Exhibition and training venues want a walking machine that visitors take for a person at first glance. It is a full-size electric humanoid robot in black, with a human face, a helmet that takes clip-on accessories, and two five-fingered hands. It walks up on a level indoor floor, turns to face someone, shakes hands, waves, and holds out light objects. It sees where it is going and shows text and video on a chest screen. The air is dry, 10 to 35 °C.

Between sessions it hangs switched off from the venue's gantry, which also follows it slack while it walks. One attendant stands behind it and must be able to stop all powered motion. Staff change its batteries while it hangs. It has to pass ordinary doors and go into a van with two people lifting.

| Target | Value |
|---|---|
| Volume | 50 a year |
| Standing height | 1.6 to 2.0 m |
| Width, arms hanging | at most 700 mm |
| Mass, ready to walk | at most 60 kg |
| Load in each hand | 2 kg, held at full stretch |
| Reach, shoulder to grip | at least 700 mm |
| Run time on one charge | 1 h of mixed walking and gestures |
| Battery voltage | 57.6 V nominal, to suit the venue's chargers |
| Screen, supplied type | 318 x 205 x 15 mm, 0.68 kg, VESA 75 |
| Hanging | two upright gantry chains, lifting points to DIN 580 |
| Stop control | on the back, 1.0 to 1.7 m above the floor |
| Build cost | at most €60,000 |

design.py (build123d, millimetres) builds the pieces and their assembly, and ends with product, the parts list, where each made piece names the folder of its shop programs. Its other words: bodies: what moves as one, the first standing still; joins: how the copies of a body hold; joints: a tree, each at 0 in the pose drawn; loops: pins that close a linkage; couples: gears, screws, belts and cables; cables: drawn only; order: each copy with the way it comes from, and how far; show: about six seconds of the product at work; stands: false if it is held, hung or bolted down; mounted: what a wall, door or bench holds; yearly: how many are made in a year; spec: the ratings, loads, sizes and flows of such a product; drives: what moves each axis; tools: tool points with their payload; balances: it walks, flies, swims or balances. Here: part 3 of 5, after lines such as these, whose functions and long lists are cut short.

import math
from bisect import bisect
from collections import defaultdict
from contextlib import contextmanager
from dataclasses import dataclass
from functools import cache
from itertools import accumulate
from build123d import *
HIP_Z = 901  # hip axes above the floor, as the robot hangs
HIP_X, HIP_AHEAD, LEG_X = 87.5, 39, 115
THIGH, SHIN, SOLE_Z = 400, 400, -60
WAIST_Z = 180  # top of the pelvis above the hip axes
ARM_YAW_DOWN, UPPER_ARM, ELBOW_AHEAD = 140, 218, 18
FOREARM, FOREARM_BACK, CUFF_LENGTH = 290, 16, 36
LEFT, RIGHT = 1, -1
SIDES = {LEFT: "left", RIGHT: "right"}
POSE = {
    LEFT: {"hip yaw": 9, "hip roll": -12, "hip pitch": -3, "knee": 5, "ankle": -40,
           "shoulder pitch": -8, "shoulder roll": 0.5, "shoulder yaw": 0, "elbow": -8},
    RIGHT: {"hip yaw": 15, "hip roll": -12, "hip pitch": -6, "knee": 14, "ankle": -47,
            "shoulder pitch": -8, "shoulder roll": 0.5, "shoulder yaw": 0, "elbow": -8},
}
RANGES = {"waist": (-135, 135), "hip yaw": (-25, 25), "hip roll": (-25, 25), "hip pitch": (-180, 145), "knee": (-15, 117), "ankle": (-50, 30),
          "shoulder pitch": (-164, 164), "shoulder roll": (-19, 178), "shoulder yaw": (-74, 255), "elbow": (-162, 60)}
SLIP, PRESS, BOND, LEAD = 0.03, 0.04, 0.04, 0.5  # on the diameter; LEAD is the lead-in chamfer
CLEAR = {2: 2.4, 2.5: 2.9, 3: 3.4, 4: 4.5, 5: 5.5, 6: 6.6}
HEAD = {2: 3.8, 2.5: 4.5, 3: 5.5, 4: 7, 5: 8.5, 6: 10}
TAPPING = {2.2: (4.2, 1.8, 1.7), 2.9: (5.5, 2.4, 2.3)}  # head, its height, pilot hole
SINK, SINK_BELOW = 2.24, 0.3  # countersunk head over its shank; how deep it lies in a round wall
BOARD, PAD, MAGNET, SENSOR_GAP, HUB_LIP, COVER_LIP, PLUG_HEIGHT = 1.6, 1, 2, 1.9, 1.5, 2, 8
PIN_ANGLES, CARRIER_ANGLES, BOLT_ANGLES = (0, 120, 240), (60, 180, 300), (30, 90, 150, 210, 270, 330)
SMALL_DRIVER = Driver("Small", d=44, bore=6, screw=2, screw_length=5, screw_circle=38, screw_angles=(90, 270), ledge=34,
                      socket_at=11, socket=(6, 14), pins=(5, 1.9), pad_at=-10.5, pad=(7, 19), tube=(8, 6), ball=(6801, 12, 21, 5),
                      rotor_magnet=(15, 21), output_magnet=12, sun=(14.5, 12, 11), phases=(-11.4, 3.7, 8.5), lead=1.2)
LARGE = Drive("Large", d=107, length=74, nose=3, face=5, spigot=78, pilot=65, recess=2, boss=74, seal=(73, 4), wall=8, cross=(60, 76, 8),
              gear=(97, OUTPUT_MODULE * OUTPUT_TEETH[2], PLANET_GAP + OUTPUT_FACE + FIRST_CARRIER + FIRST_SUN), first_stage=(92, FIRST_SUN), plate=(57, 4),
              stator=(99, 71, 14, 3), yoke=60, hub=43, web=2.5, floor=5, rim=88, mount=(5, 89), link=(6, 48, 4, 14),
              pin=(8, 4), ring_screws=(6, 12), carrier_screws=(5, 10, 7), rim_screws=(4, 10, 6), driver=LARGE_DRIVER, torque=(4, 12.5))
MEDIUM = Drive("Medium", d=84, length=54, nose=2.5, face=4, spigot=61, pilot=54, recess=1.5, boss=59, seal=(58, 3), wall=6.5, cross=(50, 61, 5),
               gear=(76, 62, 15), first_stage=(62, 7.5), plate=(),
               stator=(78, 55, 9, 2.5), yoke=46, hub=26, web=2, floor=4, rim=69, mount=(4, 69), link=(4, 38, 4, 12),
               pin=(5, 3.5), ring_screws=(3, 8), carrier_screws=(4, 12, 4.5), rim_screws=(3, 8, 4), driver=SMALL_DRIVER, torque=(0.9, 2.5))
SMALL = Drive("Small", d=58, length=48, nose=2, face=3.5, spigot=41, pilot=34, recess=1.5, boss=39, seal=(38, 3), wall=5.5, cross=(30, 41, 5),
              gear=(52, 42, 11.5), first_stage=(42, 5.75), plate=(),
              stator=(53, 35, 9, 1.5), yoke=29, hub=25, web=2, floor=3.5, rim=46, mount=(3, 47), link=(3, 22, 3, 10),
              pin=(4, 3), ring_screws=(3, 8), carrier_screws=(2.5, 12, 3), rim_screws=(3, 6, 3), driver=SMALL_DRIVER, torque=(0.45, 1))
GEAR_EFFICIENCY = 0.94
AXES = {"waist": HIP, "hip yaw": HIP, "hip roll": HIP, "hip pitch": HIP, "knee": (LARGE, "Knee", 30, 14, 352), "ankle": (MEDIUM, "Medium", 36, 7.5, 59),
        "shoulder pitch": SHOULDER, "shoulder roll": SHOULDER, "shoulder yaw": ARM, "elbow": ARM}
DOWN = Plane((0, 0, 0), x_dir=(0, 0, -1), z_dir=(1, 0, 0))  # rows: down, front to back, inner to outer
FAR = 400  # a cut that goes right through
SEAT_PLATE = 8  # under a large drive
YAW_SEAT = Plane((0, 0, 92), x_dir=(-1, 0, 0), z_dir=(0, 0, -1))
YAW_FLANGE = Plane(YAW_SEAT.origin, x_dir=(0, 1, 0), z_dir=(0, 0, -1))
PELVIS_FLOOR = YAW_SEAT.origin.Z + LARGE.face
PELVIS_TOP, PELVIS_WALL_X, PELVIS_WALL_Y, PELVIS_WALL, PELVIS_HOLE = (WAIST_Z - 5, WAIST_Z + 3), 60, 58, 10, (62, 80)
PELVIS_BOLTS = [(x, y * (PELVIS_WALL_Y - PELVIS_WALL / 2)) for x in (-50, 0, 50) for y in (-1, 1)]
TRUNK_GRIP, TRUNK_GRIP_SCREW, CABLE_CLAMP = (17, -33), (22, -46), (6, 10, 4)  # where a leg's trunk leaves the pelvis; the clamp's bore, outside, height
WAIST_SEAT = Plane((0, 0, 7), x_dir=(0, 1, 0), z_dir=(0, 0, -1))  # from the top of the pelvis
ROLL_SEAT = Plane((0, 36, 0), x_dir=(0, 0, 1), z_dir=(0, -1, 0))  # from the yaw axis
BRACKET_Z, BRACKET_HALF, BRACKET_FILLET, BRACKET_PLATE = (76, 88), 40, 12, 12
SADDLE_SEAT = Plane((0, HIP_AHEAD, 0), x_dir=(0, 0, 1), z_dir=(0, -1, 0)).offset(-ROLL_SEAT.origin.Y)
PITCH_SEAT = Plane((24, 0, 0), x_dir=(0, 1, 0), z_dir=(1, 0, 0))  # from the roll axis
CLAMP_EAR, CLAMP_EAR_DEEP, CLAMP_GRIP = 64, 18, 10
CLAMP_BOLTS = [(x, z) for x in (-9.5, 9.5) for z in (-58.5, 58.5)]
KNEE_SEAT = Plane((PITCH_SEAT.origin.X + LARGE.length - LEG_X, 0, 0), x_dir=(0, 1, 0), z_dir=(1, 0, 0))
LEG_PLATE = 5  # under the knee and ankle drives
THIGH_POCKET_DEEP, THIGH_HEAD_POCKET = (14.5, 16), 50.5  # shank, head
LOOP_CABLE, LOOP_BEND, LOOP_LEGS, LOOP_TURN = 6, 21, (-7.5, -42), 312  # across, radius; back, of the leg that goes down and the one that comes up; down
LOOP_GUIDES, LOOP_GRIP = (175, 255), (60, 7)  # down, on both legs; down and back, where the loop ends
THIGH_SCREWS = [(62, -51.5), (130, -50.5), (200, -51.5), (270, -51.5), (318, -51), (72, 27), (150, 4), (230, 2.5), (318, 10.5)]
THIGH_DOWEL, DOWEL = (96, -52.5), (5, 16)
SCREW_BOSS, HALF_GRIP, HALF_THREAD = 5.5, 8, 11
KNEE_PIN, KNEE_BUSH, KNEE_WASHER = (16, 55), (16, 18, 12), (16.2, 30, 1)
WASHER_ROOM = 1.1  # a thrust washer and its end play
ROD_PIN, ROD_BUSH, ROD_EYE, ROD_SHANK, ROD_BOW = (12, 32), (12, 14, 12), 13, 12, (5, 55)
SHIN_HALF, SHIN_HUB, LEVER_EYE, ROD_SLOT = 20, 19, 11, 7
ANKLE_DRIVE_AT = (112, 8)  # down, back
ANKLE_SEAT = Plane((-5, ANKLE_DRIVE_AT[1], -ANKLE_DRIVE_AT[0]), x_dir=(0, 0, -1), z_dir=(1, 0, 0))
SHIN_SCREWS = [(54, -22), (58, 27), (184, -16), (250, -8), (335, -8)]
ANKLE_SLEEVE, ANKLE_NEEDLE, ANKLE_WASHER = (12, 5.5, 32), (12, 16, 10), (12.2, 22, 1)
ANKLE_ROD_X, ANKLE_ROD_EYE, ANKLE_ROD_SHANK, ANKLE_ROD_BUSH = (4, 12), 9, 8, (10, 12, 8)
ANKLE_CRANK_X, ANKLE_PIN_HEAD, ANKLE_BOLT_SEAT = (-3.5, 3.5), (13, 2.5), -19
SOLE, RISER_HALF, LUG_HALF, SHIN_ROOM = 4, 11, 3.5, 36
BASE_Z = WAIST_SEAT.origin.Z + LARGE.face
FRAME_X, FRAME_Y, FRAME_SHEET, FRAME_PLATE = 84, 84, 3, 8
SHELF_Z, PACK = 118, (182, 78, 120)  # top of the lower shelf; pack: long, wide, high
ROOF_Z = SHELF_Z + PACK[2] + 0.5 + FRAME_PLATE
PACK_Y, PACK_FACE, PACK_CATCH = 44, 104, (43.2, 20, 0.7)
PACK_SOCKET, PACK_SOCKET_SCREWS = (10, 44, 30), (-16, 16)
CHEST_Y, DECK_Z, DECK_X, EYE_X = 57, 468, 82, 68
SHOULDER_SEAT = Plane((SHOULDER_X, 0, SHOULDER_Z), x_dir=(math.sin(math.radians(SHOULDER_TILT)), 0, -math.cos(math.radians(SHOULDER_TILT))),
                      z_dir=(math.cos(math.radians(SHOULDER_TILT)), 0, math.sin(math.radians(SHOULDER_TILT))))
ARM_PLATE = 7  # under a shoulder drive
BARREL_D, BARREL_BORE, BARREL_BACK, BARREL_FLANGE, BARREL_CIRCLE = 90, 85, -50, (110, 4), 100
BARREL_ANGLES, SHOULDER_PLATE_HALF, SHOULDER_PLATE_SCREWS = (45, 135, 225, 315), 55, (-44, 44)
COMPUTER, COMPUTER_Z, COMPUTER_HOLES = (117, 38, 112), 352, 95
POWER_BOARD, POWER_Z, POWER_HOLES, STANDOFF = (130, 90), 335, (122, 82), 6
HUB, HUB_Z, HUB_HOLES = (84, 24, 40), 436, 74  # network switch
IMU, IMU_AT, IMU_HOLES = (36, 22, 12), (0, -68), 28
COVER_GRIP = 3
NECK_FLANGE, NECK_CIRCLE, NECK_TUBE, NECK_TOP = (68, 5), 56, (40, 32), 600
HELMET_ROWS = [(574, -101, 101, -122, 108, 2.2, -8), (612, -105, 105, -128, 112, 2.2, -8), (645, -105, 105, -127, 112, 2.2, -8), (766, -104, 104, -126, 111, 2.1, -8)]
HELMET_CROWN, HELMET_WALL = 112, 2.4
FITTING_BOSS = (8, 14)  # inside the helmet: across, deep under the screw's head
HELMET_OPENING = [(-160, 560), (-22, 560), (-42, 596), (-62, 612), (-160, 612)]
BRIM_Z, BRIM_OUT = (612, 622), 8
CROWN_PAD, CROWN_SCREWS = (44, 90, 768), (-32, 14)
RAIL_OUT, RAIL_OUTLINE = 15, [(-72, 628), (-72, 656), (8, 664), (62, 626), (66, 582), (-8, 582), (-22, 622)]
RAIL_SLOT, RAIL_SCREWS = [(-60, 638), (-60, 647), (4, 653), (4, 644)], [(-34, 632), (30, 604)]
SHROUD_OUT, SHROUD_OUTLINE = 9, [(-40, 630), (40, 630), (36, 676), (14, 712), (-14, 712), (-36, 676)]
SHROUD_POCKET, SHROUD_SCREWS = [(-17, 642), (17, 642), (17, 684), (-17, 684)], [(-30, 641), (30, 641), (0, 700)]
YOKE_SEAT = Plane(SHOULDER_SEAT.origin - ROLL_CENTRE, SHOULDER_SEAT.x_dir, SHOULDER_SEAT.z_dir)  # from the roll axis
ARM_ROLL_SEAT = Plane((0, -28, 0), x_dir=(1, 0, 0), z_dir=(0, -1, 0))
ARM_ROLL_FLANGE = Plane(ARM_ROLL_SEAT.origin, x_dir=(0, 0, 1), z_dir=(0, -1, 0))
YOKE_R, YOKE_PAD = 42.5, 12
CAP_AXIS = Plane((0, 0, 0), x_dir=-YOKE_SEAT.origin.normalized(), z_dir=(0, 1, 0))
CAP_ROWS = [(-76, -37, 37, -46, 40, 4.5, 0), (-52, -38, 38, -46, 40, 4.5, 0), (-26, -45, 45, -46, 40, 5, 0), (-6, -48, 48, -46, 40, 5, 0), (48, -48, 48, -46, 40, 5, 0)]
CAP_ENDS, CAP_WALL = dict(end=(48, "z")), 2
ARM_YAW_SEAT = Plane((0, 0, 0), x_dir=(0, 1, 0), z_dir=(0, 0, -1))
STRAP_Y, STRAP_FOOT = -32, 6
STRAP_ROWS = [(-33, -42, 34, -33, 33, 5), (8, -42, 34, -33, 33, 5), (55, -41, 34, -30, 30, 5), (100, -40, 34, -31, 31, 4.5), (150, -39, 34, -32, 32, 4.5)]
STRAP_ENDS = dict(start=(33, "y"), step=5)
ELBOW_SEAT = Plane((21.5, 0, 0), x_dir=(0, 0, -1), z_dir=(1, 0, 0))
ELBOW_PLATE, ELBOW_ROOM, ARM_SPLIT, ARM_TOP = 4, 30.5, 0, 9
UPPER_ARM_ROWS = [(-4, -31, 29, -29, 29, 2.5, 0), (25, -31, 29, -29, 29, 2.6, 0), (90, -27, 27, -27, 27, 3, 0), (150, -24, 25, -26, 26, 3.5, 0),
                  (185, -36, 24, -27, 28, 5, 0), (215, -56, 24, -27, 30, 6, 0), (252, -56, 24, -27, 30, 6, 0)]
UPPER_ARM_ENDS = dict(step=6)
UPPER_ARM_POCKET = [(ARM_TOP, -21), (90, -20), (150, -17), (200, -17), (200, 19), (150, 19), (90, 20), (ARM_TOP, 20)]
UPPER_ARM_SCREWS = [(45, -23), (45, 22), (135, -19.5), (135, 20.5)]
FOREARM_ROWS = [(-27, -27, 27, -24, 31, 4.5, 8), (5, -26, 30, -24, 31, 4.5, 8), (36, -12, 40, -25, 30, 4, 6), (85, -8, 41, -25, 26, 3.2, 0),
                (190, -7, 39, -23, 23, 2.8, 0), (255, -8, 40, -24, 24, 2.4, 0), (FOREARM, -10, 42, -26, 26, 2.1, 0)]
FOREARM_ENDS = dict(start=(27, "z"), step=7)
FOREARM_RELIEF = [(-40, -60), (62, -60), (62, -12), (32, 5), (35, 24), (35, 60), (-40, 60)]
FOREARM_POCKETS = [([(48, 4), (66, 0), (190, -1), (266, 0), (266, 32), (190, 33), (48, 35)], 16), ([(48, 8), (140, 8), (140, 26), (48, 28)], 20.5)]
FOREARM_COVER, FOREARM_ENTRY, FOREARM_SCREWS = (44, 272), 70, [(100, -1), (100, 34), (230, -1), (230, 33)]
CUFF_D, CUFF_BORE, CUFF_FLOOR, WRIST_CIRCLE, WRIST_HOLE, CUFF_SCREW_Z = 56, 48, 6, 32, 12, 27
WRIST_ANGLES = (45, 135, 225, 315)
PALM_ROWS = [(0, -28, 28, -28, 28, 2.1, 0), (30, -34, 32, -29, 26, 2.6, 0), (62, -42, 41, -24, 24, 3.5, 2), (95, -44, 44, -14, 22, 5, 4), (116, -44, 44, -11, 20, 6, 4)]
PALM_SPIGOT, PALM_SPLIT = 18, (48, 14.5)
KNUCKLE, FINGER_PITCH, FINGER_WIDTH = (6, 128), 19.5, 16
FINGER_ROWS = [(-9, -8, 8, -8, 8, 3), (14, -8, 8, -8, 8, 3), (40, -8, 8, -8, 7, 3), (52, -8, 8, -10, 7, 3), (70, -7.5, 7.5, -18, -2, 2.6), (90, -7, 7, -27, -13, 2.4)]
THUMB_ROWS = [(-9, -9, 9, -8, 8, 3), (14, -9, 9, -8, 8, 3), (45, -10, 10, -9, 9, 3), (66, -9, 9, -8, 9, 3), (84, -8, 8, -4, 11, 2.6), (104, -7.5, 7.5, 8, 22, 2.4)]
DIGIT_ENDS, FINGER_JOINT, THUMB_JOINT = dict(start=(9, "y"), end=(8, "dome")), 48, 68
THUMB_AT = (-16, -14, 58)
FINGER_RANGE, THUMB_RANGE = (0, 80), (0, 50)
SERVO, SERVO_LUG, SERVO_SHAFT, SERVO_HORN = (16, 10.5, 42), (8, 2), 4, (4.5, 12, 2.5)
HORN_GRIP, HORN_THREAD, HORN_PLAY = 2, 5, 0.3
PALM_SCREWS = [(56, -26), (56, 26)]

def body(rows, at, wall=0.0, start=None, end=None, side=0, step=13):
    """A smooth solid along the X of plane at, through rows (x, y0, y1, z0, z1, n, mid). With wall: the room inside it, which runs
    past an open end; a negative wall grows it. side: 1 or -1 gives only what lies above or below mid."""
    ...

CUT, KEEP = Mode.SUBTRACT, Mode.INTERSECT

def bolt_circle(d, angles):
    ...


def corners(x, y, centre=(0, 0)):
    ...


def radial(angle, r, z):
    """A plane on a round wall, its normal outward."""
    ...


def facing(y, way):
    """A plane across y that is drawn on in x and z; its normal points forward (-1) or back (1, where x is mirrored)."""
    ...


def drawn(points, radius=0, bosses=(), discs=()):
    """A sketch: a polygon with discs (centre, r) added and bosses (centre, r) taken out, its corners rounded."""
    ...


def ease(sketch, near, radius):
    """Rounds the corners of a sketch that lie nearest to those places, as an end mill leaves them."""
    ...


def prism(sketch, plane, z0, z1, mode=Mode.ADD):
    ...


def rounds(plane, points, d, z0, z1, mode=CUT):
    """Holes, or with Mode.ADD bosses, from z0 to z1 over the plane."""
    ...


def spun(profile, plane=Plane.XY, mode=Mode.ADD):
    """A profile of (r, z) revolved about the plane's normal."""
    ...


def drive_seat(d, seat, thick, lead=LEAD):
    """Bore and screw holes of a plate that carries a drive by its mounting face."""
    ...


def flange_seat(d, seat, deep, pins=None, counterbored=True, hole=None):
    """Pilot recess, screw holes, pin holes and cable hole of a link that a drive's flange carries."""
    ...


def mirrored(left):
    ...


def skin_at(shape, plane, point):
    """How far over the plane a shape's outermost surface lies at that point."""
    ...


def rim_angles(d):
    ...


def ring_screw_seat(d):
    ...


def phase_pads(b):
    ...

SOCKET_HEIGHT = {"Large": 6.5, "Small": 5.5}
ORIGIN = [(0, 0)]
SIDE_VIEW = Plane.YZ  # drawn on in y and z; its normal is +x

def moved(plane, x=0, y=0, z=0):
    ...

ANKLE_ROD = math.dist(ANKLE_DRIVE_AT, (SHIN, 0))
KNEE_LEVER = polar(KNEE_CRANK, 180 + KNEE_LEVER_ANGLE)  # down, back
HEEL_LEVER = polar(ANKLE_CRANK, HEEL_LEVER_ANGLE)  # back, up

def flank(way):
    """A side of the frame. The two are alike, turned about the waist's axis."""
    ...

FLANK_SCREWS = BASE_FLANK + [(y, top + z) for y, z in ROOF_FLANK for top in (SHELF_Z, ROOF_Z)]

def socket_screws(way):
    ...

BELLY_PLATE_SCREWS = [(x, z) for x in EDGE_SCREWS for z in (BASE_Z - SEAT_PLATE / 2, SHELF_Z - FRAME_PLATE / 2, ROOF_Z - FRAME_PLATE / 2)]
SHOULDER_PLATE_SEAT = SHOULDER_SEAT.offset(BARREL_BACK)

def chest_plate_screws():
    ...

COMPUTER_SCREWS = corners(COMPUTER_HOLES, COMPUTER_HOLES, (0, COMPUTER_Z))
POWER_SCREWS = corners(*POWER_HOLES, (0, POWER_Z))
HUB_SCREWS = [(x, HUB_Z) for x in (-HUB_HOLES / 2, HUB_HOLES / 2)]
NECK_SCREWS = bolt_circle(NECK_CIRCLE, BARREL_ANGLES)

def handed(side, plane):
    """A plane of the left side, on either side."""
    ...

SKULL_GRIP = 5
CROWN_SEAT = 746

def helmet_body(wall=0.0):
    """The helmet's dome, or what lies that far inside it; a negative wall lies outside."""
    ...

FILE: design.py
def make_helmet():
    crown, (boss, deep) = [(0, y) for y in CROWN_SCREWS], FITTING_BOSS
    fittings = fitting_seats(True) + [(handed(side, plane), (y, side * z), height) for side in SIDES for plane, (y, z), height in fitting_seats(False)]
    with BuildPart() as helmet:
        add(helmet_body())
        with BuildSketch(Plane.XY.offset(BRIM_Z[0])) as brim:  # the band round the brow
            with Locations((0, HELMET_ROWS[1][6])):
                Ellipse(HELMET_ROWS[1][2] + BRIM_OUT + 2, HELMET_ROWS[1][4] - HELMET_ROWS[1][6] + BRIM_OUT)
            with Locations((0, 60)):
                Rectangle(FAR, 200, mode=CUT)
        extrude(amount=BRIM_Z[1] - BRIM_Z[0])
        prism(drawn(corners(*CROWN_PAD[:2], (0, HELMET_ROWS[1][6])), 14), Plane.XY, 735, CROWN_PAD[2])
        fillet(helmet.edges().group_by(Axis.Z)[-1], 3)
        bosses = [rounds(plane, [point], boss, height - deep, height, Mode.PRIVATE) for plane, point, height in fittings]
        add(helmet_body(HELMET_WALL) - rounds(Plane.XY, crown, 12, CROWN_SEAT, 790, Mode.PRIVATE) - bosses, mode=CUT)
        prism(drawn([(y, z + 0.5 * (z > 600)) for y, z in HELMET_OPENING], 0), SIDE_VIEW, -FAR, FAR, CUT)
        rounds(Plane.XY, crown, CLEAR[3], CROWN_SEAT, 790)
        rounds(Plane.XY, crown, 6.6, CROWN_SEAT + SKULL_GRIP, 790)
        rounds(SIDE_VIEW, RAIL_SCREWS, TAPPING[2.9][2], -FAR, FAR)
        rounds(facing(0, -1), SHROUD_SCREWS, TAPPING[2.9][2], 0, FAR)
    return helmet.part


@cache
def fitting_seats(front):
    """Where the screws of the shroud or a rail seat: about 4.5 over the helmet's skin."""
    plane, points = (facing(0, -1), SHROUD_SCREWS) if front else (SIDE_VIEW, RAIL_SCREWS)
    return [(plane, point, round(skin_at(helmet_body(), plane, point) + 4.5)) for point in points]


def helmet_fitting(plane, outline, out, front):
    prism(drawn(outline, 6), plane, 30, 160)
    add(helmet_body(-out), mode=KEEP)
    add(helmet_body(-0.1), mode=CUT)
    for _, point, seat in fitting_seats(front):
        rounds(plane, [point], CLEAR[3], 30, seat)
        rounds(plane, [point], 6.6, seat, 160)


@cache
def make_left_helmet_rail():
    with BuildPart() as rail:
        helmet_fitting(SIDE_VIEW, RAIL_OUTLINE, RAIL_OUT, False)
        prism(drawn(RAIL_SLOT, 3), SIDE_VIEW, 30, 160, CUT)
        prism(drawn([(8, 592), (16, 592), (16, 630), (8, 630)], 3), SIDE_VIEW, 30, 160, CUT)
    return rail.part


def make_right_helmet_rail():
    return mirrored(make_left_helmet_rail())


def make_helmet_shroud():
    with BuildPart() as shroud:
        helmet_fitting(facing(0, -1), SHROUD_OUTLINE, SHROUD_OUT, True)
        for low, high in ((SHROUD_POCKET[0][1], 660), (667, SHROUD_POCKET[2][1])):
            prism(drawn([(x, min(max(z, low), high)) for x, z in SHROUD_POCKET], 3), facing(0, -1), 30, 160, CUT)
    return shroud.part


# ================================================================ arms
YOKE_Y = (ARM_ROLL_SEAT.origin.Y + MEDIUM.face - ARM_PLATE, ARM_ROLL_SEAT.origin.Y + MEDIUM.face)
CAP_SCREWS = [Plane(CAP_AXIS.from_local_coords((0, way * YOKE_R, sum(YOKE_Y) / 2)), CAP_AXIS.x_dir, CAP_AXIS.y_dir * way) for way in (-1, 1)]
CAP_GRIP = 3


@cache
def make_left_shoulder_yoke():
    """On the shoulder pitch flange; carries the roll drive by its face. Origin on the roll axis."""
    pad = [YOKE_SEAT.from_local_coords((u, 0, w)) for u, w in ((-MEDIUM.boss / 2, 4.5), (MEDIUM.boss / 2, 4.5), (MEDIUM.boss / 2, YOKE_PAD), (-MEDIUM.boss / 2, YOKE_PAD))]
    pad = [(p.X, p.Z) for p in pad]
    sides = [CAP_AXIS.from_local_coords((u, v, 0)) for u, v in ((-12, YOKE_R), (0, YOKE_R), (0, -YOKE_R), (-12, -YOKE_R))]
    sides = sorted([(p.X, p.Z) for p in sides], key=lambda p: math.atan2(p[1], p[0]))
    with BuildPart() as yoke:
        prism(drawn([pad[1], *sides, pad[0]], 0, discs=[((0, 0), YOKE_R)]), facing(0, -1), -YOKE_Y[0], -YOKE_Y[1])
        prism(drawn(corners(MEDIUM.boss, -YOKE_Y[1], (0, YOKE_Y[1] / 2 * YOKE_SEAT.y_dir.Y)), 0, discs=[((0, 0), MEDIUM.boss / 2)]), YOKE_SEAT, 4.5, YOKE_PAD)
        rounds(YOKE_SEAT, ORIGIN, MEDIUM.boss, -MEDIUM.recess, 4.5, Mode.ADD)
        flange_seat(MEDIUM, YOKE_SEAT, YOKE_PAD, hole=14)
        drive_seat(MEDIUM, ARM_ROLL_SEAT, ARM_PLATE)
        for plane in CAP_SCREWS:
            rounds(plane, ORIGIN, 3, 0, -6)
    return yoke.part


def make_right_shoulder_yoke():
    return mirrored(make_left_shoulder_yoke())


@cache
def make_left_shoulder_cap():
    with BuildPart() as cap:
        add(body(CAP_ROWS, CAP_AXIS, **CAP_ENDS))
        pads = [rounds(plane, ORIGIN, 10, 0, 12, Mode.PRIVATE) for plane in CAP_SCREWS]
        add(body(CAP_ROWS, CAP_AXIS, CAP_WALL, **CAP_ENDS) - pads, mode=CUT)
        prism(drawn(corners(FAR, FAR)), facing(YOKE_Y[0], -1), 0, 40, CUT)
        prism(drawn(corners(FAR, FAR)), YOKE_SEAT, 5, -80, CUT)
        for plane in CAP_SCREWS:
            rounds(plane, ORIGIN, CLEAR[3], 0, CAP_GRIP)
            rounds(plane, ORIGIN, 6.2, CAP_GRIP, 20)
        prism(drawn(corners(18, 62, (SMALL_DRIVER.socket_at + 2, 0)), 7), facing(0, -1), -20, -60, CUT)  # for the roll drive's leads
    return cap.part


def make_right_shoulder_cap():
    return mirrored(make_left_shoulder_cap())


def make_shoulder_link():
    """On the shoulder roll flange; its foot carries the yaw drive. Origin on the roll axis."""
    seat = moved(ARM_YAW_SEAT, z=-ARM_YAW_DOWN)
    top = SMALL.face - ARM_YAW_DOWN
    with BuildPart() as link:
        add(body(STRAP_ROWS, DOWN, **STRAP_ENDS))
        prism(drawn(corners(FAR, FAR, (0, top + FAR / 2))), facing(STRAP_Y, -1), 0, -80, CUT)
        prism(drawn(corners(FAR, FAR)), Plane.XY, top - STRAP_FOOT, -FAR, CUT)
        prism(drawn(corners(100, 60, (0, 30)), 5.5, bosses=[((0, 0), SMALL.d / 2)]), Plane.XY, top, top - STRAP_FOOT, CUT)
        rounds(ARM_ROLL_SEAT, ORIGIN, MEDIUM.boss, -MEDIUM.recess, ARM_ROLL_SEAT.origin.Y - STRAP_Y, Mode.ADD)
        flange_seat(MEDIUM, ARM_ROLL_FLANGE, 20, pins=MEDIUM.pin[1] + 2)
        drive_seat(SMALL, seat, STRAP_FOOT, lead=0)
    return link.part


ELBOW_AT = (UPPER_ARM, -ELBOW_AHEAD)  # down, back
UPPER_COVER = (ARM_TOP, UPPER_ARM - 34)


def arm_cover(rows, ends, span, screws):
    """The printed inner side of an arm link."""
    add(body(rows, DOWN, **ends))
    posts = rounds(DOWN, screws, 8, ARM_SPLIT, -40, Mode.PRIVATE)
    add(body(rows, DOWN, 2, **ends) - posts, mode=CUT)
    prism(drawn([(span[0] + 0.3, -80), (span[1] - 0.3, -80), (span[1] - 0.3, 80), (span[0] + 0.3, 80)]), DOWN, ARM_SPLIT, -40, KEEP)
    rounds(DOWN, screws, CLEAR[3], ARM_SPLIT, ARM_SPLIT - COVER_GRIP)
    rounds(DOWN, screws, 6.2, ARM_SPLIT - COVER_GRIP, -40)


@cache
def make_left_upper_arm():
    face = ELBOW_SEAT.origin.X - SMALL.face
    seat = moved(ELBOW_SEAT, y=-ELBOW_AHEAD, z=-UPPER_ARM)
    with BuildPart() as arm:
        add(body(UPPER_ARM_ROWS, DOWN, **UPPER_ARM_ENDS))
        prism(drawn([(3.5, -80), (3.5, 80), (-20, 80), (-20, -80)]), DOWN, -40, 40, CUT)
        rounds(ARM_YAW_SEAT, ORIGIN, SMALL.boss, -SMALL.recess, 3.5, Mode.ADD)
        prism(drawn([(UPPER_COVER[0], -80), (300, -80), (300, 80), (UPPER_COVER[0], 80)]), DOWN, ARM_SPLIT, -40, CUT)
        prism(drawn(UPPER_ARM_POCKET, 4, [(p, 4.5) for p in UPPER_ARM_SCREWS]), DOWN, -40, 17.5, CUT)
        rounds(DOWN, [ELBOW_AT], SMALL.d + 1, face, -40)  # the walls run on to the drive, as ribs under its plate
        with BuildSketch() as round_the_elbow:
            Polygon((150, -70), (150, -24), (UPPER_ARM - 24, -24), ELBOW_AT, (UPPER_ARM + 8, 8), (UPPER_COVER[1], 30), (300, 30), (300, -70), align=None)
            with Locations(ELBOW_AT):
                Circle(SMALL.d / 2, mode=CUT)
            ease(round_the_elbow, [(UPPER_ARM - SMALL.d / 2, -24)], 4)
        prism(round_the_elbow.sketch, DOWN, -40, 40, CUT)
        rounds(seat, ORIGIN, 2 * ELBOW_ROOM + 66, ELBOW_PLATE - SMALL.face, 20)
        drive_seat(SMALL, seat, ELBOW_PLATE)
        flange_seat(SMALL, ARM_YAW_SEAT, ARM_TOP, counterbored=False)
        rounds(DOWN, UPPER_ARM_SCREWS, 3, ARM_SPLIT, ARM_SPLIT + 9)
    return arm.part


@cache
def make_left_upper_arm_cover():
    with BuildPart() as cover:
        arm_cover(UPPER_ARM_ROWS, UPPER_ARM_ENDS, UPPER_COVER, UPPER_ARM_SCREWS)
        prism(drawn([(150, -70), (150, -24), (UPPER_ARM, -24), (UPPER_ARM, -70)]), DOWN, -40, 40, CUT)
    return cover.part


WRIST = Plane((0, FOREARM_BACK, -FOREARM), x_dir=(1, 0, 0), z_dir=(0, 0, -1))

@cache
def make_left_forearm():
    cheek = ELBOW_SEAT.origin.X + 1.5
    with BuildPart() as arm:
        add(body(FOREARM_ROWS, DOWN, **FOREARM_ENDS))
        prism(drawn(FOREARM_RELIEF, 6), DOWN, -40, cheek, CUT)
        rounds(ELBOW_SEAT, ORIGIN, SMALL.boss, -SMALL.recess, 1.5, Mode.ADD)
        flange_seat(SMALL, ELBOW_SEAT, 20, pins=SMALL.pin[1] + 1.5)
        prism(drawn([(FOREARM_COVER[0], -80), (FOREARM_COVER[1], -80), (FOREARM_COVER[1], 80), (FOREARM_COVER[0], 80)]), DOWN, ARM_SPLIT, -40, CUT)
        for (outline, deep), bosses in zip(FOREARM_POCKETS, (FOREARM_SCREWS, [])):
            prism(drawn(outline, 5.5, [(p, 4.5) for p in bosses]), DOWN, -40, deep, CUT)
        rounds(DOWN, FOREARM_SCREWS, 3, ARM_SPLIT, ARM_SPLIT + 9)
        rounds(WRIST, bolt_circle(WRIST_CIRCLE, WRIST_ANGLES), 4, 0, -12)
        rounds(WRIST, ORIGIN, WRIST_HOLE, 0, -30)
    return arm.part


@cache
def make_left_forearm_cover():
    with BuildPart() as cover:
        arm_cover(FOREARM_ROWS, FOREARM_ENDS, FOREARM_COVER, FOREARM_SCREWS)
        prism(drawn(FOREARM_RELIEF, 6), DOWN, -40, 40, CUT)
        rounds(DOWN, [(FOREARM_ENTRY, FOREARM_BACK)], 9, ARM_SPLIT, -40)
    return cover.part


def make_right_upper_arm():
    return mirrored(make_left_upper_arm())


def make_right_upper_arm_cover():
    return mirrored(make_left_upper_arm_cover())


def make_right_forearm():
    return mirrored(make_left_forearm())


def make_right_forearm_cover():
    return mirrored(make_left_forearm_cover())


def cuff_profile():
    """From the forearm's end at z = 0; its short spigot enters the forearm's cable hole."""
    r, spigot = CUFF_D / 2, (WRIST_HOLE - SLIP) / 2
    return [(4, -3), (spigot, -3, LEAD), (spigot, 0), (r - 2, 0), (r, 4), (r, CUFF_LENGTH, 1), (CUFF_BORE / 2, CUFF_LENGTH, LEAD), (CUFF_BORE / 2, CUFF_FLOOR), (4, CUFF_FLOOR)]


def make_wrist_cuff():
    with BuildPart() as cuff:
        spun(cuff_profile())
        rounds(Plane.XY, bolt_circle(WRIST_CIRCLE, WRIST_ANGLES), CLEAR[4], 0, CUFF_FLOOR)
        for angle in WRIST_ANGLES:
            rounds(radial(angle, 0, CUFF_SCREW_Z), ORIGIN, CLEAR[3], CUFF_BORE / 2 - 1, CUFF_D / 2)
    return cuff.part


# ================================================================ hands
# A digit's own frame has its knuckle axis along y, the digit hanging to -z, a left finger bending to -x and the left thumb to +x; its servo stands above it.
FINGER_Y = [FINGER_PITCH * (k - 1.5) for k in range(4)]
SERVO_Y = (-FINGER_WIDTH / 2, SERVO[1] - FINGER_WIDTH / 2)
SERVO_TOP = SERVO[2] - SERVO[0] / 2
LUG_Z = SERVO_TOP + SERVO_LUG[0] / 2
FRONT_VIEW = facing(0, -1)


def make_finger_servo():
    half = SERVO[0] / 2
    with BuildPart() as case:
        prism(drawn(corners(SERVO[0], SERVO_TOP, (0, SERVO_TOP / 2)), 0, discs=[((0, 0), half)]), FRONT_VIEW, -SERVO_Y[0], -SERVO_Y[1])
        prism(drawn(corners(8, SERVO_LUG[0], (sum(SERVO_Y) / 2, LUG_Z))), SIDE_VIEW, -SERVO_LUG[1] / 2, SERVO_LUG[1] / 2)
        rounds(SIDE_VIEW, [(sum(SERVO_Y) / 2, LUG_Z)], CLEAR[2], -2, 2)
        rounds(FRONT_VIEW, ORIGIN, SERVO_SHAFT + SLIP, -SERVO_Y[1], 4)
    return case.part


HORN_Y = (SERVO_Y[1] + 0.5, SERVO_Y[1] + 0.5 + SERVO_HORN[2])


def horn(play):
    return drawn(corners(SERVO_HORN[0] + play, SERVO_HORN[1] + play), 1)


def make_finger_servo_shaft():
    with BuildPart() as shaft:
        rounds(FRONT_VIEW, ORIGIN, SERVO_SHAFT, 4, -HORN_Y[0], Mode.ADD)
        prism(horn(0), FRONT_VIEW, -HORN_Y[0], -HORN_Y[1])
        rounds(FRONT_VIEW, ORIGIN, 2, -HORN_Y[1], HORN_THREAD - HORN_Y[1])
    return shaft.part


def digit(rows, joint):
    with BuildPart() as piece:
        add(body(rows, DOWN, **DIGIT_ENDS))
        prism(drawn(corners(40, 30, (0, 6)), 3), FRONT_VIEW, -HORN_Y[0], 20, CUT)
        prism(horn(HORN_PLAY), FRONT_VIEW, 0, -HORN_Y[1], CUT)
        rounds(FRONT_VIEW, ORIGIN, CLEAR[2], 0, -20)
        rounds(FRONT_VIEW, ORIGIN, HEAD[2] + 0.6, -HORN_Y[1] - HORN_GRIP, -20)
        prism(drawn([(-30, 6 - joint), (-5, -joint), (-30, -6 - joint)]), FRONT_VIEW, -20, 20, CUT)  # the crease of the middle joint
        for way in (-1, 1):
            rounds(facing(way * (rows[3][2] - 1.2), way), [(0, 4 - joint)], 6, 0, 5)
    return piece.part


@cache
def make_left_finger():
    return digit(FINGER_ROWS, FINGER_JOINT)


@cache
def make_left_thumb():
    return digit(THUMB_ROWS, THUMB_JOINT)


def make_right_finger():
    return mirrored(make_left_finger())


def make_right_thumb():
    return mirrored(make_left_thumb())


PALM_GRIP = 2.5


def servo_bay(x, y, z, way):
    """Room for a servo whose knuckle is at x, y and z down, open toward way, with the seat of its lug."""
    middle = y + sum(SERVO_Y) / 2
    prism(drawn(corners(SERVO[1] + 0.4, SERVO[2] + 0.4, (middle, SERVO[2] / 2 - SERVO[0] / 2 - z))), SIDE_VIEW, x - way * (SERVO[0] / 2 + 0.2), way * 60, CUT)
    prism(drawn(corners(8.4, SERVO_LUG[0] + 1, (middle, LUG_Z - z))), SIDE_VIEW, x - way * SERVO_LUG[1] / 2, way * 60, CUT)
    rounds(SIDE_VIEW, [(middle, LUG_Z - z)], TAPPING[2.2][2], x, x - way * 10)


@cache
def make_left_palm():
    top, split = PALM_SPLIT
    x, y, z = THUMB_AT
    with BuildPart() as palm:
        add(body(PALM_ROWS, DOWN))
        rounds(Plane.XY, ORIGIN, CUFF_BORE - 0.3, 0, PALM_SPIGOT, Mode.ADD)
        prism(drawn(corners(FAR, FAR, (top + FAR / 2, 0))), DOWN, split, 60, CUT)
        for finger in FINGER_Y:
            servo_bay(KNUCKLE[0], finger, KNUCKLE[1], 1)
        servo_bay(x, y, z, -1)
        prism(drawn(corners(24, 40, (y, -z - 8)), 3), SIDE_VIEW, x + 10, -60, CUT)  # where the thumb swings
        rounds(Plane.XY, [(4, 0)], 14, PALM_SPIGOT, -70)
        prism(drawn(corners(26, 66, (76, 0)), 4), DOWN, 8, 60, CUT)  # lead way to the servos
        prism(drawn(corners(16, 16, (-2, y / 2 - 2)), 2), Plane.XY, -26, -38, CUT)  # and to the thumb's
        rounds(DOWN, PALM_SCREWS, TAPPING[2.2][2], split, split - 8)
        for angle in WRIST_ANGLES:
            rounds(radial(angle, 0, CUFF_LENGTH - CUFF_SCREW_Z), ORIGIN, TAPPING[2.9][2], CUFF_BORE / 2 - 10, CUFF_BORE / 2)
    return palm.part


@cache
def make_left_hand_back():
    top, split = PALM_SPLIT
    with BuildPart() as back:
        add(body(PALM_ROWS, DOWN))
        prism(drawn(corners(FAR, FAR, (top + 0.3 + FAR / 2, 0))), DOWN, split, 60, KEEP)
        rounds(DOWN, PALM_SCREWS, CLEAR[2], split, split + PALM_GRIP)
        rounds(DOWN, PALM_SCREWS, 5, split + PALM_GRIP, 60)
    return back.part


def make_right_palm():
    return mirrored(make_left_palm())


def make_right_hand_back():
    return mirrored(make_left_hand_back())


# ================================================================ assembly: where each copy goes, on which body, and in what order
PLACES, BODIES = defaultdict(list), defaultdict(list, torso=[])
JOINTS, JOINS, COUPLES, LOOPS, DRIVES, TOOLS, CABLES, MOTOR_LEADS, ORDER = [], [], [], [], [], [], [], [], []
BENCHES = [ORDER]
OUT, BACK = (0, 0, 1), (0, 0, -1)
OVER = Rot(180, 0, 0)
HERE = Location()


def spot(frame, x=0, y=0, z=0):
    return [round(v, 3) for v in (frame * Pos(x, y, z)).position]


def way(frame, direction):
    return [round(v, 5) for v in (frame * Pos(*direction)).position - frame.position]


def place(piece, on, at):
    PLACES[piece].append(at)
    BODIES[on].append(name := f"{piece}-{len(PLACES[piece])}")
    return name


def step(names, direction, travel):
    BENCHES[-1].append({"put": list(names), "from": direction, "travel": travel} if BENCHES[-1] else {"put": list(names)})


def put(piece, on, at, comes_from=OUT, travel=60):
    """One copy, which comes from that direction of its own frame."""
    step([name := place(piece, on, at)], way(at, comes_from), travel)
    return name


def screws(piece, on, frame, points, z=0, travel=30):
    """A set of screws whose heads bear on the frame's plane at height z."""
    step(names := [place(piece, on, frame * Pos(x, y, z)) for x, y in points], way(frame, OUT), travel)
    return names


def screws_under(piece, on, frame, points, z=0, travel=30):
    return screws(piece, on, frame * OVER, [(x, -y) for x, y in points], -z, travel)


@contextmanager
def group(name, frame, comes_from, travel):
    """What is built aside, and then put in as one."""
    BENCHES.append([])
    yield
    steps = BENCHES.pop()
    BENCHES[-1].append({"group": name, "steps": steps})
    first = not any("put" in earlier for earlier in BENCHES[-1])
    BENCHES[-1].append({"put": ["@" + name]} if first else {"put": ["@" + name], "from": way(frame, comes_from), "travel": travel})


def join(a, b, how):
    JOINS.append([a, b, how])


def hinge(name, on, moves, frame, axis, limits=None, drawn_at=0):
    JOINTS.append({"name": name, "type": "hinge", "on": on, "moves": moves, "at": spot(frame), "axis": way(frame, axis)})
    if limits:
        JOINTS[-1]["range"] = [limit - drawn_at for limit in limits]


def cap(m, length):
    return f"Cap screw M{m}x{length}"


def sunk(m, length):
    return f"Countersunk screw M{m}x{length}"


def button(m, length):
    return f"Button screw M{m}x{length}"


def tapping(d, length):
    return f"Tapping screw {d}x{length}"


class Module:
    """One drive. Its housing is on the body fixed, in the frame at; its flange is on the body moving, in the frame out."""

    def __init__(self, name, axis, fixed, at, moving, out, turns=None):
        self.name, self.fixed, self.at, self.moving, self.out, self.turns = name, fixed, at, moving, out, turns or name
        self.d, self.gears, self.ratio, self.speed, self.limit = AXES[axis]
        self.size, self.rotor = self.d.name, name + " rotor"

    def core(self):
        """All but the rear cover."""
        d, b, size, fixed, moving, rotor, at, out = self.d, self.d.driver, self.size, self.fixed, self.moving, self.rotor, self.at, self.out
        self.housing = housing = put(f"{size} housing", fixed, at)
        step([outer := place(f"{size} output bearing outer", fixed, at), inner := place(f"{size} output bearing inner", moving, out)], way(at, BACK), d.length)
        seal = put(f"{size} output seal", fixed, at, OUT, 15)
        with group(f"{self.name} flange", at, OUT, d.length + 5):
            flange = put(f"{size} flange", moving, out)
            tube = put(f"{size} centre tube", moving, out, BACK, 25)
        step([annulus := place(f"{self.gears} ring gear", fixed, at), carrier := place(f"{self.gears} planet carrier", moving, out)], way(at, BACK), d.length)
        screws(cap(d.mount[0], d.ring_screws[1]), fixed, at, d.ring_holes, -ring_screw_seat(d))
        screws(cap(*d.carrier_screws[:2]), moving, out, bolt_circle(d.link[1], CARRIER_ANGLES), -d.carrier_screws[2])
        with group(f"{self.name} rotor set", at, BACK, d.length):
            bulkhead = put(f"{size} bulkhead", fixed, at)
            races = []
            for k in (2, 1):
                seat = at * Pos(0, 0, -d.bulkhead_at - k * b.ball[3])
                races.append((place(f"Bearing {b.ball[0]} outer", fixed, seat), place(f"Bearing {b.ball[0]} inner", rotor, seat)))
                step(races[-1], way(at, OUT), 20)
            with group(rotor, at, BACK, 35):
                shaft = put(f"{size} rotor shaft", rotor, at)
                magnets = put(f"{size} rotor", rotor, at, OUT, 35)
                ring = put(f"{b.name} rotor encoder ring", rotor, at * Pos(0, 0, -d.magnet_at), BACK, 10)
            sun = put(f"{self.gears} sun gear", rotor, at, OUT, 15)
        self.stator = put(f"{size} stator", fixed, at, BACK, 45)
        output_ring = put(f"{b.name} output encoder ring", moving, out * Pos(0, 0, -d.magnet_at), BACK, 20)
        for pair in [(outer, housing), (inner, flange), (seal, housing), (tube, flange), (bulkhead, housing),
                     *[(race[0], bulkhead) for race in races], *[(race[1], shaft) for race in races]]:
            join(*pair, "press")
        for pair in [(annulus, housing), (sun, shaft), (magnets, shaft), (ring, shaft), (self.stator, housing), (output_ring, tube)]:
            join(*pair, "glue")
        hinge(rotor, fixed, rotor, at, self.sense())
        COUPLES.append({"follows": rotor, "drive": self.turns, "ratio": self.ratio, "between": [sun, carrier], "unit": True})
        rated, peak = (round(t * self.ratio * GEAR_EFFICIENCY) for t in d.torque)
        DRIVES.append({"joint": self.name, "by": [self.stator, magnets], "rated": rated, "peak": min(peak, self.limit), "speed": round(math.degrees(self.speed)), "brake": False})

    def sense(self):
        """The driven joint's axis, in the drive's frame."""
        axis = next(joint["axis"] for joint in JOINTS if joint["name"] == self.turns)
        return OUT if Vector(axis).dot(Vector(way(self.at, OUT))) > 0 else BACK

    def driver(self, cover, socket=True):
        d, b, fixed, ledge = self.d, self.d.driver, self.fixed, self.at * Pos(0, 0, -self.d.ledge_at)
        join(put(f"{b.name} thermal pad", fixed, ledge, OUT, 20), cover, "glue")
        if socket:
            with group(f"{self.name} driver", ledge, OUT, 25):
                board = put(f"{b.name} driver board", fixed, ledge)
                self.socket = put(f"{b.name} drive socket", fixed, ledge, BACK, 10)
            join(self.socket, board, "solder")
        else:
            put(f"{b.name} driver board", fixed, ledge, OUT, 20)
        for x, y in phase_pads(b):  # the motor's three leads
            start = Vector(-math.sqrt((d.stator[1] / 2 + 3.5) ** 2 - y * y), y, -d.stack_end - d.stator[3])
            end = Vector(x, y, BOARD - d.ledge_at)
            along = way(self.at, (end - start).normalized())
            MOTOR_LEADS.append({"d": b.lead, "finish": "black rubber", "through": [[fixed, spot(self.at, *at), along] for at in (start, end)]})
        screws(cap(b.screw, b.screw_length), fixed, ledge, bolt_circle(b.screw_circle, b.screw_angles), BOARD, 15)

    def close(self):
        for angle in rim_angles(self.d):
            put(sunk(*self.d.rim_screws[:2]), self.fixed, self.at * radial(angle, self.d.d / 2 - SINK_BELOW, -self.d.rim_screw_at).location, OUT, 12)

    def build(self, comes_from=BACK, travel=30):
        with group(f"{self.name} drive", self.at, comes_from, travel):
            self.core()
            with group(f"{self.name} cover", self.at, BACK, 20):
                self.cover = put(f"{self.size} cover", self.fixed, self.at)
                self.driver(self.cover)
            self.close()
            plug = put(f"{self.d.driver.name} drive plug", self.fixed, self.at * Pos(0, 0, -self.d.ledge_at), BACK, 12)
            join(plug, self.socket, "press")  # a keyed plug, held by its contacts

    def line_bore(self):
        """Where cables run through the drive."""
        join(put("Cover cable bush", self.fixed, self.at * Pos(0, 0, -self.d.length) * OVER, OUT, 10), self.cover, "press")

    def mount(self, thick, length):
        screws(sunk(self.d.mount[0], length), self.fixed, self.at, bolt_circle(self.d.mount[1], BOLT_ANGLES), thick - self.d.face, 20)

    def bolt(self, grip=None, length=None, travel=20):
        m, circle, usual, usual_length = self.d.link
        screws(cap(m, length or usual_length), self.moving, self.out, bolt_circle(circle, BOLT_ANGLES), grip or usual, travel)

    def plug(self, toward, arriving=False, beside=0):
        """The cable point at that end of the drive's plug which looks toward a direction of the robot."""
        b = self.d.driver
        end = math.copysign(1, Vector(way(self.at, (0, 1, 0))).dot(Vector(toward)))
        depth = self.d.ledge_at + SOCKET_HEIGHT[b.name] + PLUG_HEIGHT / 2
        return [[self.fixed, spot(self.at, b.socket_at + beside, end * b.socket[1] / 2, -depth), way(self.at, (0, -end if arriving else end, 0))]]


def axis(side, name, on, moves, frame, direction):
    """A hinge in that frame; gives the frame of the link that it moves, as posed."""
    angle = POSE[side][name]
    hinge(f"{SIDES[side]} {name}", on, moves, frame, direction, RANGES[name], angle)
    return frame * Location((0, 0, 0), direction, angle)


def seat(side, frame, plane):
    return frame * handed(side, plane).location


PELVIS, TORSO = Pos(0, 0, HIP_Z), Pos(0, 0, HIP_Z + WAIST_Z)
TURNED = Rot(0, 0, 180)
MODULES, FRAMES = {}, {}


def fit_torso_frame():
    hinge("waist", "torso", "pelvis", TORSO, (0, 0, 1), RANGES["waist"])
    put("Torso base", "torso", TORSO)
    waist = MODULES["waist"] = Module("waist", "waist", "torso", TORSO * WAIST_SEAT.location, "pelvis", TORSO * WAIST_SEAT.location)
    waist.build()
    waist.mount(SEAT_PLATE, 16)
    waist.line_bore()
    put("Inertial unit", "torso", TORSO * Pos(*IMU_AT, BASE_Z), OUT, 20)
    screws(cap(3, 10), "torso", TORSO * Pos(*IMU_AT, BASE_Z), [(-IMU_HOLES / 2, 0), (IMU_HOLES / 2, 0)], 3)
    front, rear = (TORSO * turn * facing(-FRAME_Y, -1).location for turn in (HERE, TURNED))
    put("Belly plate", "torso", front)
    with group("pack shelf", TORSO, (0, 1, 0), 200):
        put("Pack shelf", "torso", TORSO * Pos(0, 0, SHELF_Z))
        for turn in (HERE, TURNED):
            at = TORSO * turn * Pos(socket_screws(1)[0][0], PACK_Y, SHELF_Z)
            put("Pack socket", "torso", at, OUT, 20)
            screws(cap(3, 10), "torso", at, [(0, y) for y in PACK_SOCKET_SCREWS], 4)
    put("Pack roof", "torso", TORSO * Pos(0, 0, ROOF_Z))
    screws(button(4, 12), "torso", front, BELLY_PLATE_SCREWS, FRAME_SHEET)
    put("Belly plate", "torso", rear)
    screws(button(4, 12), "torso", rear, BELLY_PLATE_SCREWS, FRAME_SHEET)
    for side in SIDES:
        put("Side plate", "torso", at := TORSO * flank(side).location)
        screws(button(4, 10), "torso", at, FLANK_SCREWS, FRAME_SHEET)

    front, rear = (TORSO * turn * facing(-CHEST_Y, -1).location for turn in (HERE, TURNED))
    foot, others = chest_plate_screws()[:3], chest_plate_screws()[3:]
    for plate, name in ((front, "front"), (rear, "rear")):
        with group(f"{name} chest plate", plate, (0, 1, 0), 60):
            put("Chest plate", "torso", plate)
            put("Computer", "torso", plate * Pos(0, COMPUTER_Z) * OVER)
            screws(button(3, 8), "torso", plate, COMPUTER_SCREWS, FRAME_SHEET)
            if plate is front:
                put("Network hub", "torso", plate * Pos(0, HUB_Z) * OVER)
                screws(button(3, 8), "torso", plate, HUB_SCREWS, FRAME_SHEET)
            screws("Spacer", "torso", plate, POWER_SCREWS, FRAME_SHEET, 10)
            put("Converter" if plate is front else "Power board", "torso", plate * Pos(0, POWER_Z, FRAME_SHEET + STANDOFF))
            screws(cap(3, 12), "torso", plate, POWER_SCREWS, FRAME_SHEET + STANDOFF + (2 if plate is front else BOARD))
        screws(button(4, 10), "torso", plate, foot, FRAME_SHEET)
    with group("deck", TORSO, OUT, 40):
        put("Deck", "torso", TORSO * Pos(0, 0, DECK_Z))
        put("Neck", "torso", TORSO * Pos(0, 0, DECK_Z), OUT, 20)
        screws(cap(5, 12), "torso", TORSO, NECK_SCREWS, DECK_Z + NECK_FLANGE[1])
        screws("Lifting eye", "torso", TORSO, [(-EYE_X, 0), (EYE_X, 0)], DECK_Z + 8)
    for side in SIDES:
        put("Shoulder plate", "torso", seat(side, TORSO, SHOULDER_PLATE_SEAT))
    for plate in (front, rear):
        screws(button(4, 10), "torso", plate, others, FRAME_SHEET)


def hip_frame(side):
    return PELVIS * Pos(side * HIP_X, 0, 0)


def fit_pelvis():
    with group("pelvis", PELVIS, BACK, 30):
        put("Pelvis frame", "pelvis", PELVIS)
        for side, name in SIDES.items():
            link = FRAMES[side, "hip bracket"] = axis(side, "hip yaw", "pelvis", f"{name} hip bracket", hip_frame(side), (0, 0, side))
            drive = MODULES[side, "hip yaw"] = Module(f"{name} hip yaw", "hip yaw", "pelvis", seat(side, hip_frame(side), YAW_SEAT),
                                                      f"{name} hip bracket", seat(side, link, YAW_FLANGE))
            drive.build(BACK, 100)
            drive.mount(SEAT_PLATE, 16)
            at = seat(side, PELVIS, Plane((*TRUNK_GRIP_SCREW, PELVIS_FLOOR), x_dir=Vector(TRUNK_GRIP) - Vector(TRUNK_GRIP_SCREW), z_dir=OUT))
            put("Cable clamp", "pelvis", at, OUT, 100)
            screws(cap(3, 10), "pelvis", at, ORIGIN, CABLE_CLAMP[2], 100)
        put("Pelvis top", "pelvis", PELVIS, OUT, 20)
        screws(sunk(5, 16), "pelvis", PELVIS, PELVIS_BOLTS, PELVIS_TOP[1])
    MODULES["waist"].bolt(travel=110)


def fit_shin(side, thigh, shin, foot):
    """The shin is built lying on its inner half."""
    name, pose = SIDES[side], POSE[side]
    on, on_foot, on_crank, on_rod = (f"{name} {part}" for part in ("shin", "foot", "ankle crank", "ankle rod"))
    outward = (side, 0, 0)
    across = lambda frame, x, y=0, z=0: seat(side, frame, Plane((x, y, z), x_dir=(0, 0, -1), z_dir=(1, 0, 0)))
    inner = put(f"{name.title()} shin inner", on, shin)
    centre = shin * Pos(0, ANKLE_DRIVE_AT[1], -ANKLE_DRIVE_AT[0])
    lever = centre * Rot(pose["ankle"], 0, 0)
    hinge(on_crank, on, on_crank, centre, (1, 0, 0))
    out = seat(side, lever, Plane((ANKLE_SEAT.origin.X, 0, 0), x_dir=(0, -HEEL_LEVER[0], -HEEL_LEVER[1]), z_dir=(1, 0, 0)))
    drive = MODULES[side, "ankle"] = Module(f"{name} ankle", "ankle", on, seat(side, shin, ANKLE_SEAT), on_crank, out, on_crank)
    drive.build()
    drive.mount(LEG_PLATE, 12)
    crank_name = put("Ankle crank", on_crank, out, OUT, 30)
    drive.bolt()
    put("Ankle sleeve", on, across(shin, -ANKLE_SLEEVE[2] / 2, 0, -SHIN), OUT, 20)
    put("Ankle washer", on, across(shin, -RISER_HALF - WASHER_ROOM, 0, -SHIN), OUT, 35)
    top, heel = lever * Pos(0, *HEEL_LEVER), foot * Pos(0, *HEEL_LEVER)
    along = heel.position - top.position
    rod = Plane(top.position, x_dir=along, z_dir=way(shin, outward)).location * Pos(0, 0, sum(ANKLE_ROD_X) / 2)
    hinge(on_rod, on_crank, on_rod, rod, OUT)
    LOOPS.append({"between": [on_rod, on_foot], "at": spot(rod, ANKLE_ROD), "axis": way(rod, OUT)})
    with group(on_foot, shin, outward, 50):
        foot_name = put("Foot", on_foot, foot)
        join(put("Sole", on_foot, foot * Pos(0, 0, SOLE_Z), BACK, 10), foot_name, "glue")
        for x, comes_from in ((-RISER_HALF + 0.5, BACK), (RISER_HALF - 0.5 - ANKLE_NEEDLE[2], OUT)):
            join(put("Ankle needle bearing", on_foot, across(foot, x), comes_from, 25), foot_name, "press")
        with group(on_rod, rod, OUT, 30):
            rod_name = put("Ankle rod", on_rod, rod)
            for x in (0, ANKLE_ROD):
                join(put("Ankle rod bush", on_rod, rod * Pos(x, 0, -ANKLE_ROD_BUSH[2] / 2), OUT, 12), rod_name, "press")
        join(put("Ankle rod pin", on_foot, across(heel, ANKLE_ROD_X[1] + 0.5), OUT, 25), foot_name, "press")
    join(put("Ankle rod pin", on_crank, across(top, ANKLE_ROD_X[1] + 0.5), OUT, 25), crank_name, "press")
    put("Ankle washer", on, across(shin, RISER_HALF + WASHER_ROOM - ANKLE_WASHER[2], 0, -SHIN), OUT, 15)

    on_rod = f"{name} knee rod"
    eye = shin * Pos(0, KNEE_LEVER[1], -KNEE_LEVER[0])
    rod = FRAMES[side, "knee rod"] = Plane((eye * Rot(-pose["knee"], 0, 0) * Pos(0, 0, THIGH)).position, x_dir=way(thigh, BACK), z_dir=way(thigh, (1, 0, 0))).location
    join(put("Knee rod pin", on, across(eye, -ROD_PIN[1] / 2), OUT, 20), inner, "press")
    with group(on_rod, shin, outward, 40):
        rod_name = put("Knee rod", on_rod, rod)
        for x, bush in ((0, "Knee bush"), (THIGH, "Knee rod bush")):
            join(put(bush, on_rod, rod * Pos(x, 0, -ROD_BUSH[2] / 2), OUT, 15), rod_name, "press")
    LOOPS.append({"between": [on_rod, on], "at": spot(eye), "axis": way(eye, (1, 0, 0))})
    outer = put(f"{name.title()} shin outer", on, shin, outward, 40)
    screws_under(cap(4, 16), on, seat(side, shin, DOWN), [(x, side * y) for x, y in SHIN_SCREWS], -HALF_GRIP)
    put(cap(5, 40), on, across(shin, ANKLE_BOLT_SEAT, 0, -SHIN) * OVER, OUT, 45)
    join(put("Knee bush", on, across(shin, 0.5 - SHIN_HALF), BACK, 15), inner, "press")
    join(put("Knee bush", on, across(shin, SHIN_HALF - 0.5 - KNEE_BUSH[2]), OUT, 15), outer, "press")


def fit_leg(side):
    name, pose = SIDES[side], POSE[side]
    on_bracket, on_saddle, on, on_crank = (f"{name} {part}" for part in ("hip bracket", "hip saddle", "thigh", "knee crank"))
    outward = (side, 0, 0)
    across = lambda frame, x, y=0, z=0: seat(side, frame, Plane((x, y, z), x_dir=(0, 0, -1), z_dir=(1, 0, 0)))
    bracket = FRAMES[side, "hip bracket"]
    saddle = FRAMES[side, "hip saddle"] = axis(side, "hip roll", on_bracket, on_saddle, bracket * Pos(0, -HIP_AHEAD, 0), (0, -side, 0))
    thigh = FRAMES[side, "thigh"] = axis(side, "hip pitch", on_saddle, on, saddle * Pos(side * LEG_X, 0, 0), (1, 0, 0))
    shin = FRAMES[side, "shin"] = axis(side, "knee", on, f"{name} shin", thigh * Pos(0, 0, -THIGH), (1, 0, 0))
    foot = FRAMES[side, "foot"] = axis(side, "ankle", f"{name} shin", f"{name} foot", shin * Pos(0, 0, -SHIN), (1, 0, 0))

    clamp = saddle if side == LEFT else saddle * Rot(0, 180, 0)
    roll = MODULES[side, "hip roll"] = Module(f"{name} hip roll", "hip roll", on_bracket, seat(side, bracket, ROLL_SEAT), on_saddle, clamp * SADDLE_SEAT.location)
    with group(on_bracket, bracket, BACK, 20):
        put("Hip bracket", on_bracket, bracket)
        roll.build()
        roll.mount(BRACKET_PLATE, 20)
    MODULES[side, "hip yaw"].bolt()
    saddle_name = put("Hip saddle", on_saddle, clamp, (0, -1, 0), 15)
    roll.bolt()

    coupling = thigh * Pos(-side * LEG_X, 0, 0)
    pitch = MODULES[side, "hip pitch"] = Module(f"{name} hip pitch", "hip pitch", on_saddle, seat(side, saddle, PITCH_SEAT), on, seat(side, coupling, PITCH_SEAT))
    lever = thigh * Rot(pose["knee"], 0, 0)
    hinge(on_crank, on, on_crank, thigh, (1, 0, 0))
    out = seat(side, lever, Plane(KNEE_SEAT.origin, x_dir=(0, -KNEE_LEVER[1], KNEE_LEVER[0]), z_dir=(1, 0, 0)))
    knee = MODULES[side, "knee"] = Module(f"{name} knee", "knee", on, seat(side, thigh, KNEE_SEAT), on_crank, out, on_crank)
    with group(f"{name} leg", saddle, (0, -1, 0), 260):
        pitch.build()
        pitch.line_bore()
        cover = put("Knee coupling", on, knee.at, OUT, 20)
        screws(sunk(6, 16), on, pitch.out, bolt_circle(LARGE.link[1], BOLT_ANGLES), LARGE.floor)
        knee.driver(cover, socket=False)
        with group(f"{name} knee drive", knee.at, OUT, 30):
            knee.core()
        knee.close()
        inner = put(f"{name.title()} thigh inner", on, thigh, outward, 40)
        knee.mount(LEG_PLATE, 14)
        crank_name = put("Knee crank", on_crank, out, OUT, 30)
        knee.bolt()
        join(put("Knee cable bush", on_crank, out * Pos(0, 0, LARGE.link[2]), OUT, 15), crank_name, "press")
        join(put("Knee pin", on, across(thigh, -KNEE_PIN[1] / 2, 0, -THIGH), OUT, 40), inner, "press")
        join(put("Thigh dowel", on, across(thigh, -DOWEL[1] / 2, THIGH_DOWEL[1], -THIGH_DOWEL[0]), OUT, 20), inner, "press")
        put("Knee washer", on, across(thigh, -SHIN_HALF - WASHER_ROOM, 0, -THIGH), OUT, 60)
        with group(f"{name} shin", thigh, outward, 60):
            fit_shin(side, thigh, shin, foot)
        hinge(f"{name} knee rod", on_crank, f"{name} knee rod", FRAMES[side, "knee rod"], OUT)
        join(put("Knee crank pin", on_crank, across(lever, KNEE_BUSH[2] / 2 + 0.5, KNEE_LEVER[1], -KNEE_LEVER[0]), OUT, 30), crank_name, "press")
        put("Knee washer", on, across(thigh, SHIN_HALF + WASHER_ROOM - KNEE_WASHER[2], 0, -THIGH), OUT, 15)
        with group(f"{name} thigh outer half", thigh, outward, 45):
            outer = put(f"{name.title()} thigh outer", on, thigh)
            guides = [("Loop guide", (down, back), foot_way) for down in LOOP_GUIDES for back, foot_way in zip(LOOP_LEGS, (-1, 1))]
            for piece, (down, back), foot_way in [*guides, ("Loop grip", LOOP_GRIP, -1)]:
                floor = Plane((THIGH_POCKET_DEEP[0], back, -down), x_dir=(0, foot_way, 0), z_dir=(-1, 0, 0))
                join(put(piece, on, seat(side, thigh, floor), OUT, 20), outer, "glue")  # toughened epoxy
        screws_under(cap(4, 16), on, seat(side, thigh, DOWN), [(x, side * y) for x, y in THIGH_SCREWS], -HALF_GRIP, 50)
    cap_name = put("Hip cap", on_saddle, clamp, (0, -1, 0), 60)
    screws(cap(5, 20), on_saddle, clamp * facing(0, -1).location, CLAMP_BOLTS, CLAMP_GRIP)
    join(pitch.housing, saddle_name, "clamp")
    join(pitch.housing, cap_name, "clamp")


def fit_hand(side, hand):
    name, on = SIDES[side], f"{SIDES[side]} forearm"
    palm = put(f"{name.title()} palm", on, hand)
    digits = [(f"{finger} finger", "finger", hand * Pos(side * KNUCKLE[0], y, -KNUCKLE[1]), 0, FINGER_RANGE, 1)
              for finger, y in zip(("index", "middle", "ring", "little"), FINGER_Y)]
    digits.append(("thumb", "thumb", hand * Pos(side * THUMB_AT[0], THUMB_AT[1], -THUMB_AT[2]), 90, THUMB_RANGE, -1))
    for label, piece, knuckle, angle, limits, comes_from in digits:
        joint, bent = f"{name} {label}", knuckle * Rot(0, side * angle, 0)
        hinge(joint, on, joint, knuckle, (0, side * comes_from, 0), limits)
        with group(joint, hand, (side * comes_from, 0, 0), 40):
            step([case := place("Finger servo", on, knuckle), shaft := place("Finger servo shaft", joint, bent)], None, 0)
            put(f"{name.title()} {piece}", joint, bent, (0, 1, 0), 22)
            put(cap(2, 6), joint, bent * facing(HORN_Y[1] + HORN_GRIP, 1).location, OUT, 10)
        lug = Plane((side * comes_from * SERVO_LUG[1] / 2, sum(SERVO_Y) / 2, LUG_Z), z_dir=(side * comes_from, 0, 0))
        put(tapping(2.2, 9.5), on, knuckle * lug.location, OUT, 25)
        DRIVES.append({"joint": joint, "by": [case, shaft], "rated": 0.4, "peak": 0.5, "speed": 170, "brake": False})
    put(f"{name.title()} hand back", on, hand, (side, 0, 0), 20)
    screws(tapping(2.2, 9.5), on, seat(side, hand, DOWN), [(x, side * y) for x, y in PALM_SCREWS], PALM_SPLIT[1] + PALM_GRIP)
    TOOLS.append({"on": palm, "at": spot(hand, -side * 30, 0, -110), "payload_kg": 2})

def fit_shoulder(side):
    name = SIDES[side]
    on_yoke, on_link = f"{name} shoulder yoke", f"{name} shoulder link"
    flange = seat(side, TORSO, SHOULDER_SEAT)
    out = axis(side, "shoulder pitch", "torso", on_yoke, flange, (0, 0, side))
    yoke = FRAMES[side, "yoke"] = out * handed(side, YOKE_SEAT).location.inverse()
    link = FRAMES[side, "link"] = axis(side, "shoulder roll", on_yoke, on_link, yoke, (0, -side, 0))
    pitch = MODULES[side, "shoulder pitch"] = Module(f"{name} shoulder pitch", "shoulder pitch", "torso", flange, on_yoke, out)
    with group(f"{name} shoulder barrel", flange, OUT, 30):
        put("Shoulder barrel", "torso", flange)
        pitch.build(BACK, 70)
        pitch.mount(ARM_PLATE, 14)
    screws(cap(4, 12), "torso", flange, bolt_circle(BARREL_CIRCLE, BARREL_ANGLES), BARREL_BACK + BARREL_FLANGE[1], 20)
    put(f"{name.title()} shoulder yoke", on_yoke, yoke, handed(side, YOKE_SEAT).z_dir, 20)
    pitch.bolt()
    roll = MODULES[side, "shoulder roll"] = Module(f"{name} shoulder roll", "shoulder roll", on_yoke, seat(side, yoke, ARM_ROLL_SEAT), on_link, seat(side, link, ARM_ROLL_FLANGE))
    roll.build(BACK, 90)
    roll.mount(ARM_PLATE, 14)
    put(f"{name.title()} shoulder cap", on_yoke, yoke, (0, 1, 0), 80)
    for plane in CAP_SCREWS:
        put(button(3, 8), on_yoke, seat(side, yoke, plane.offset(CAP_GRIP)), OUT, 15)
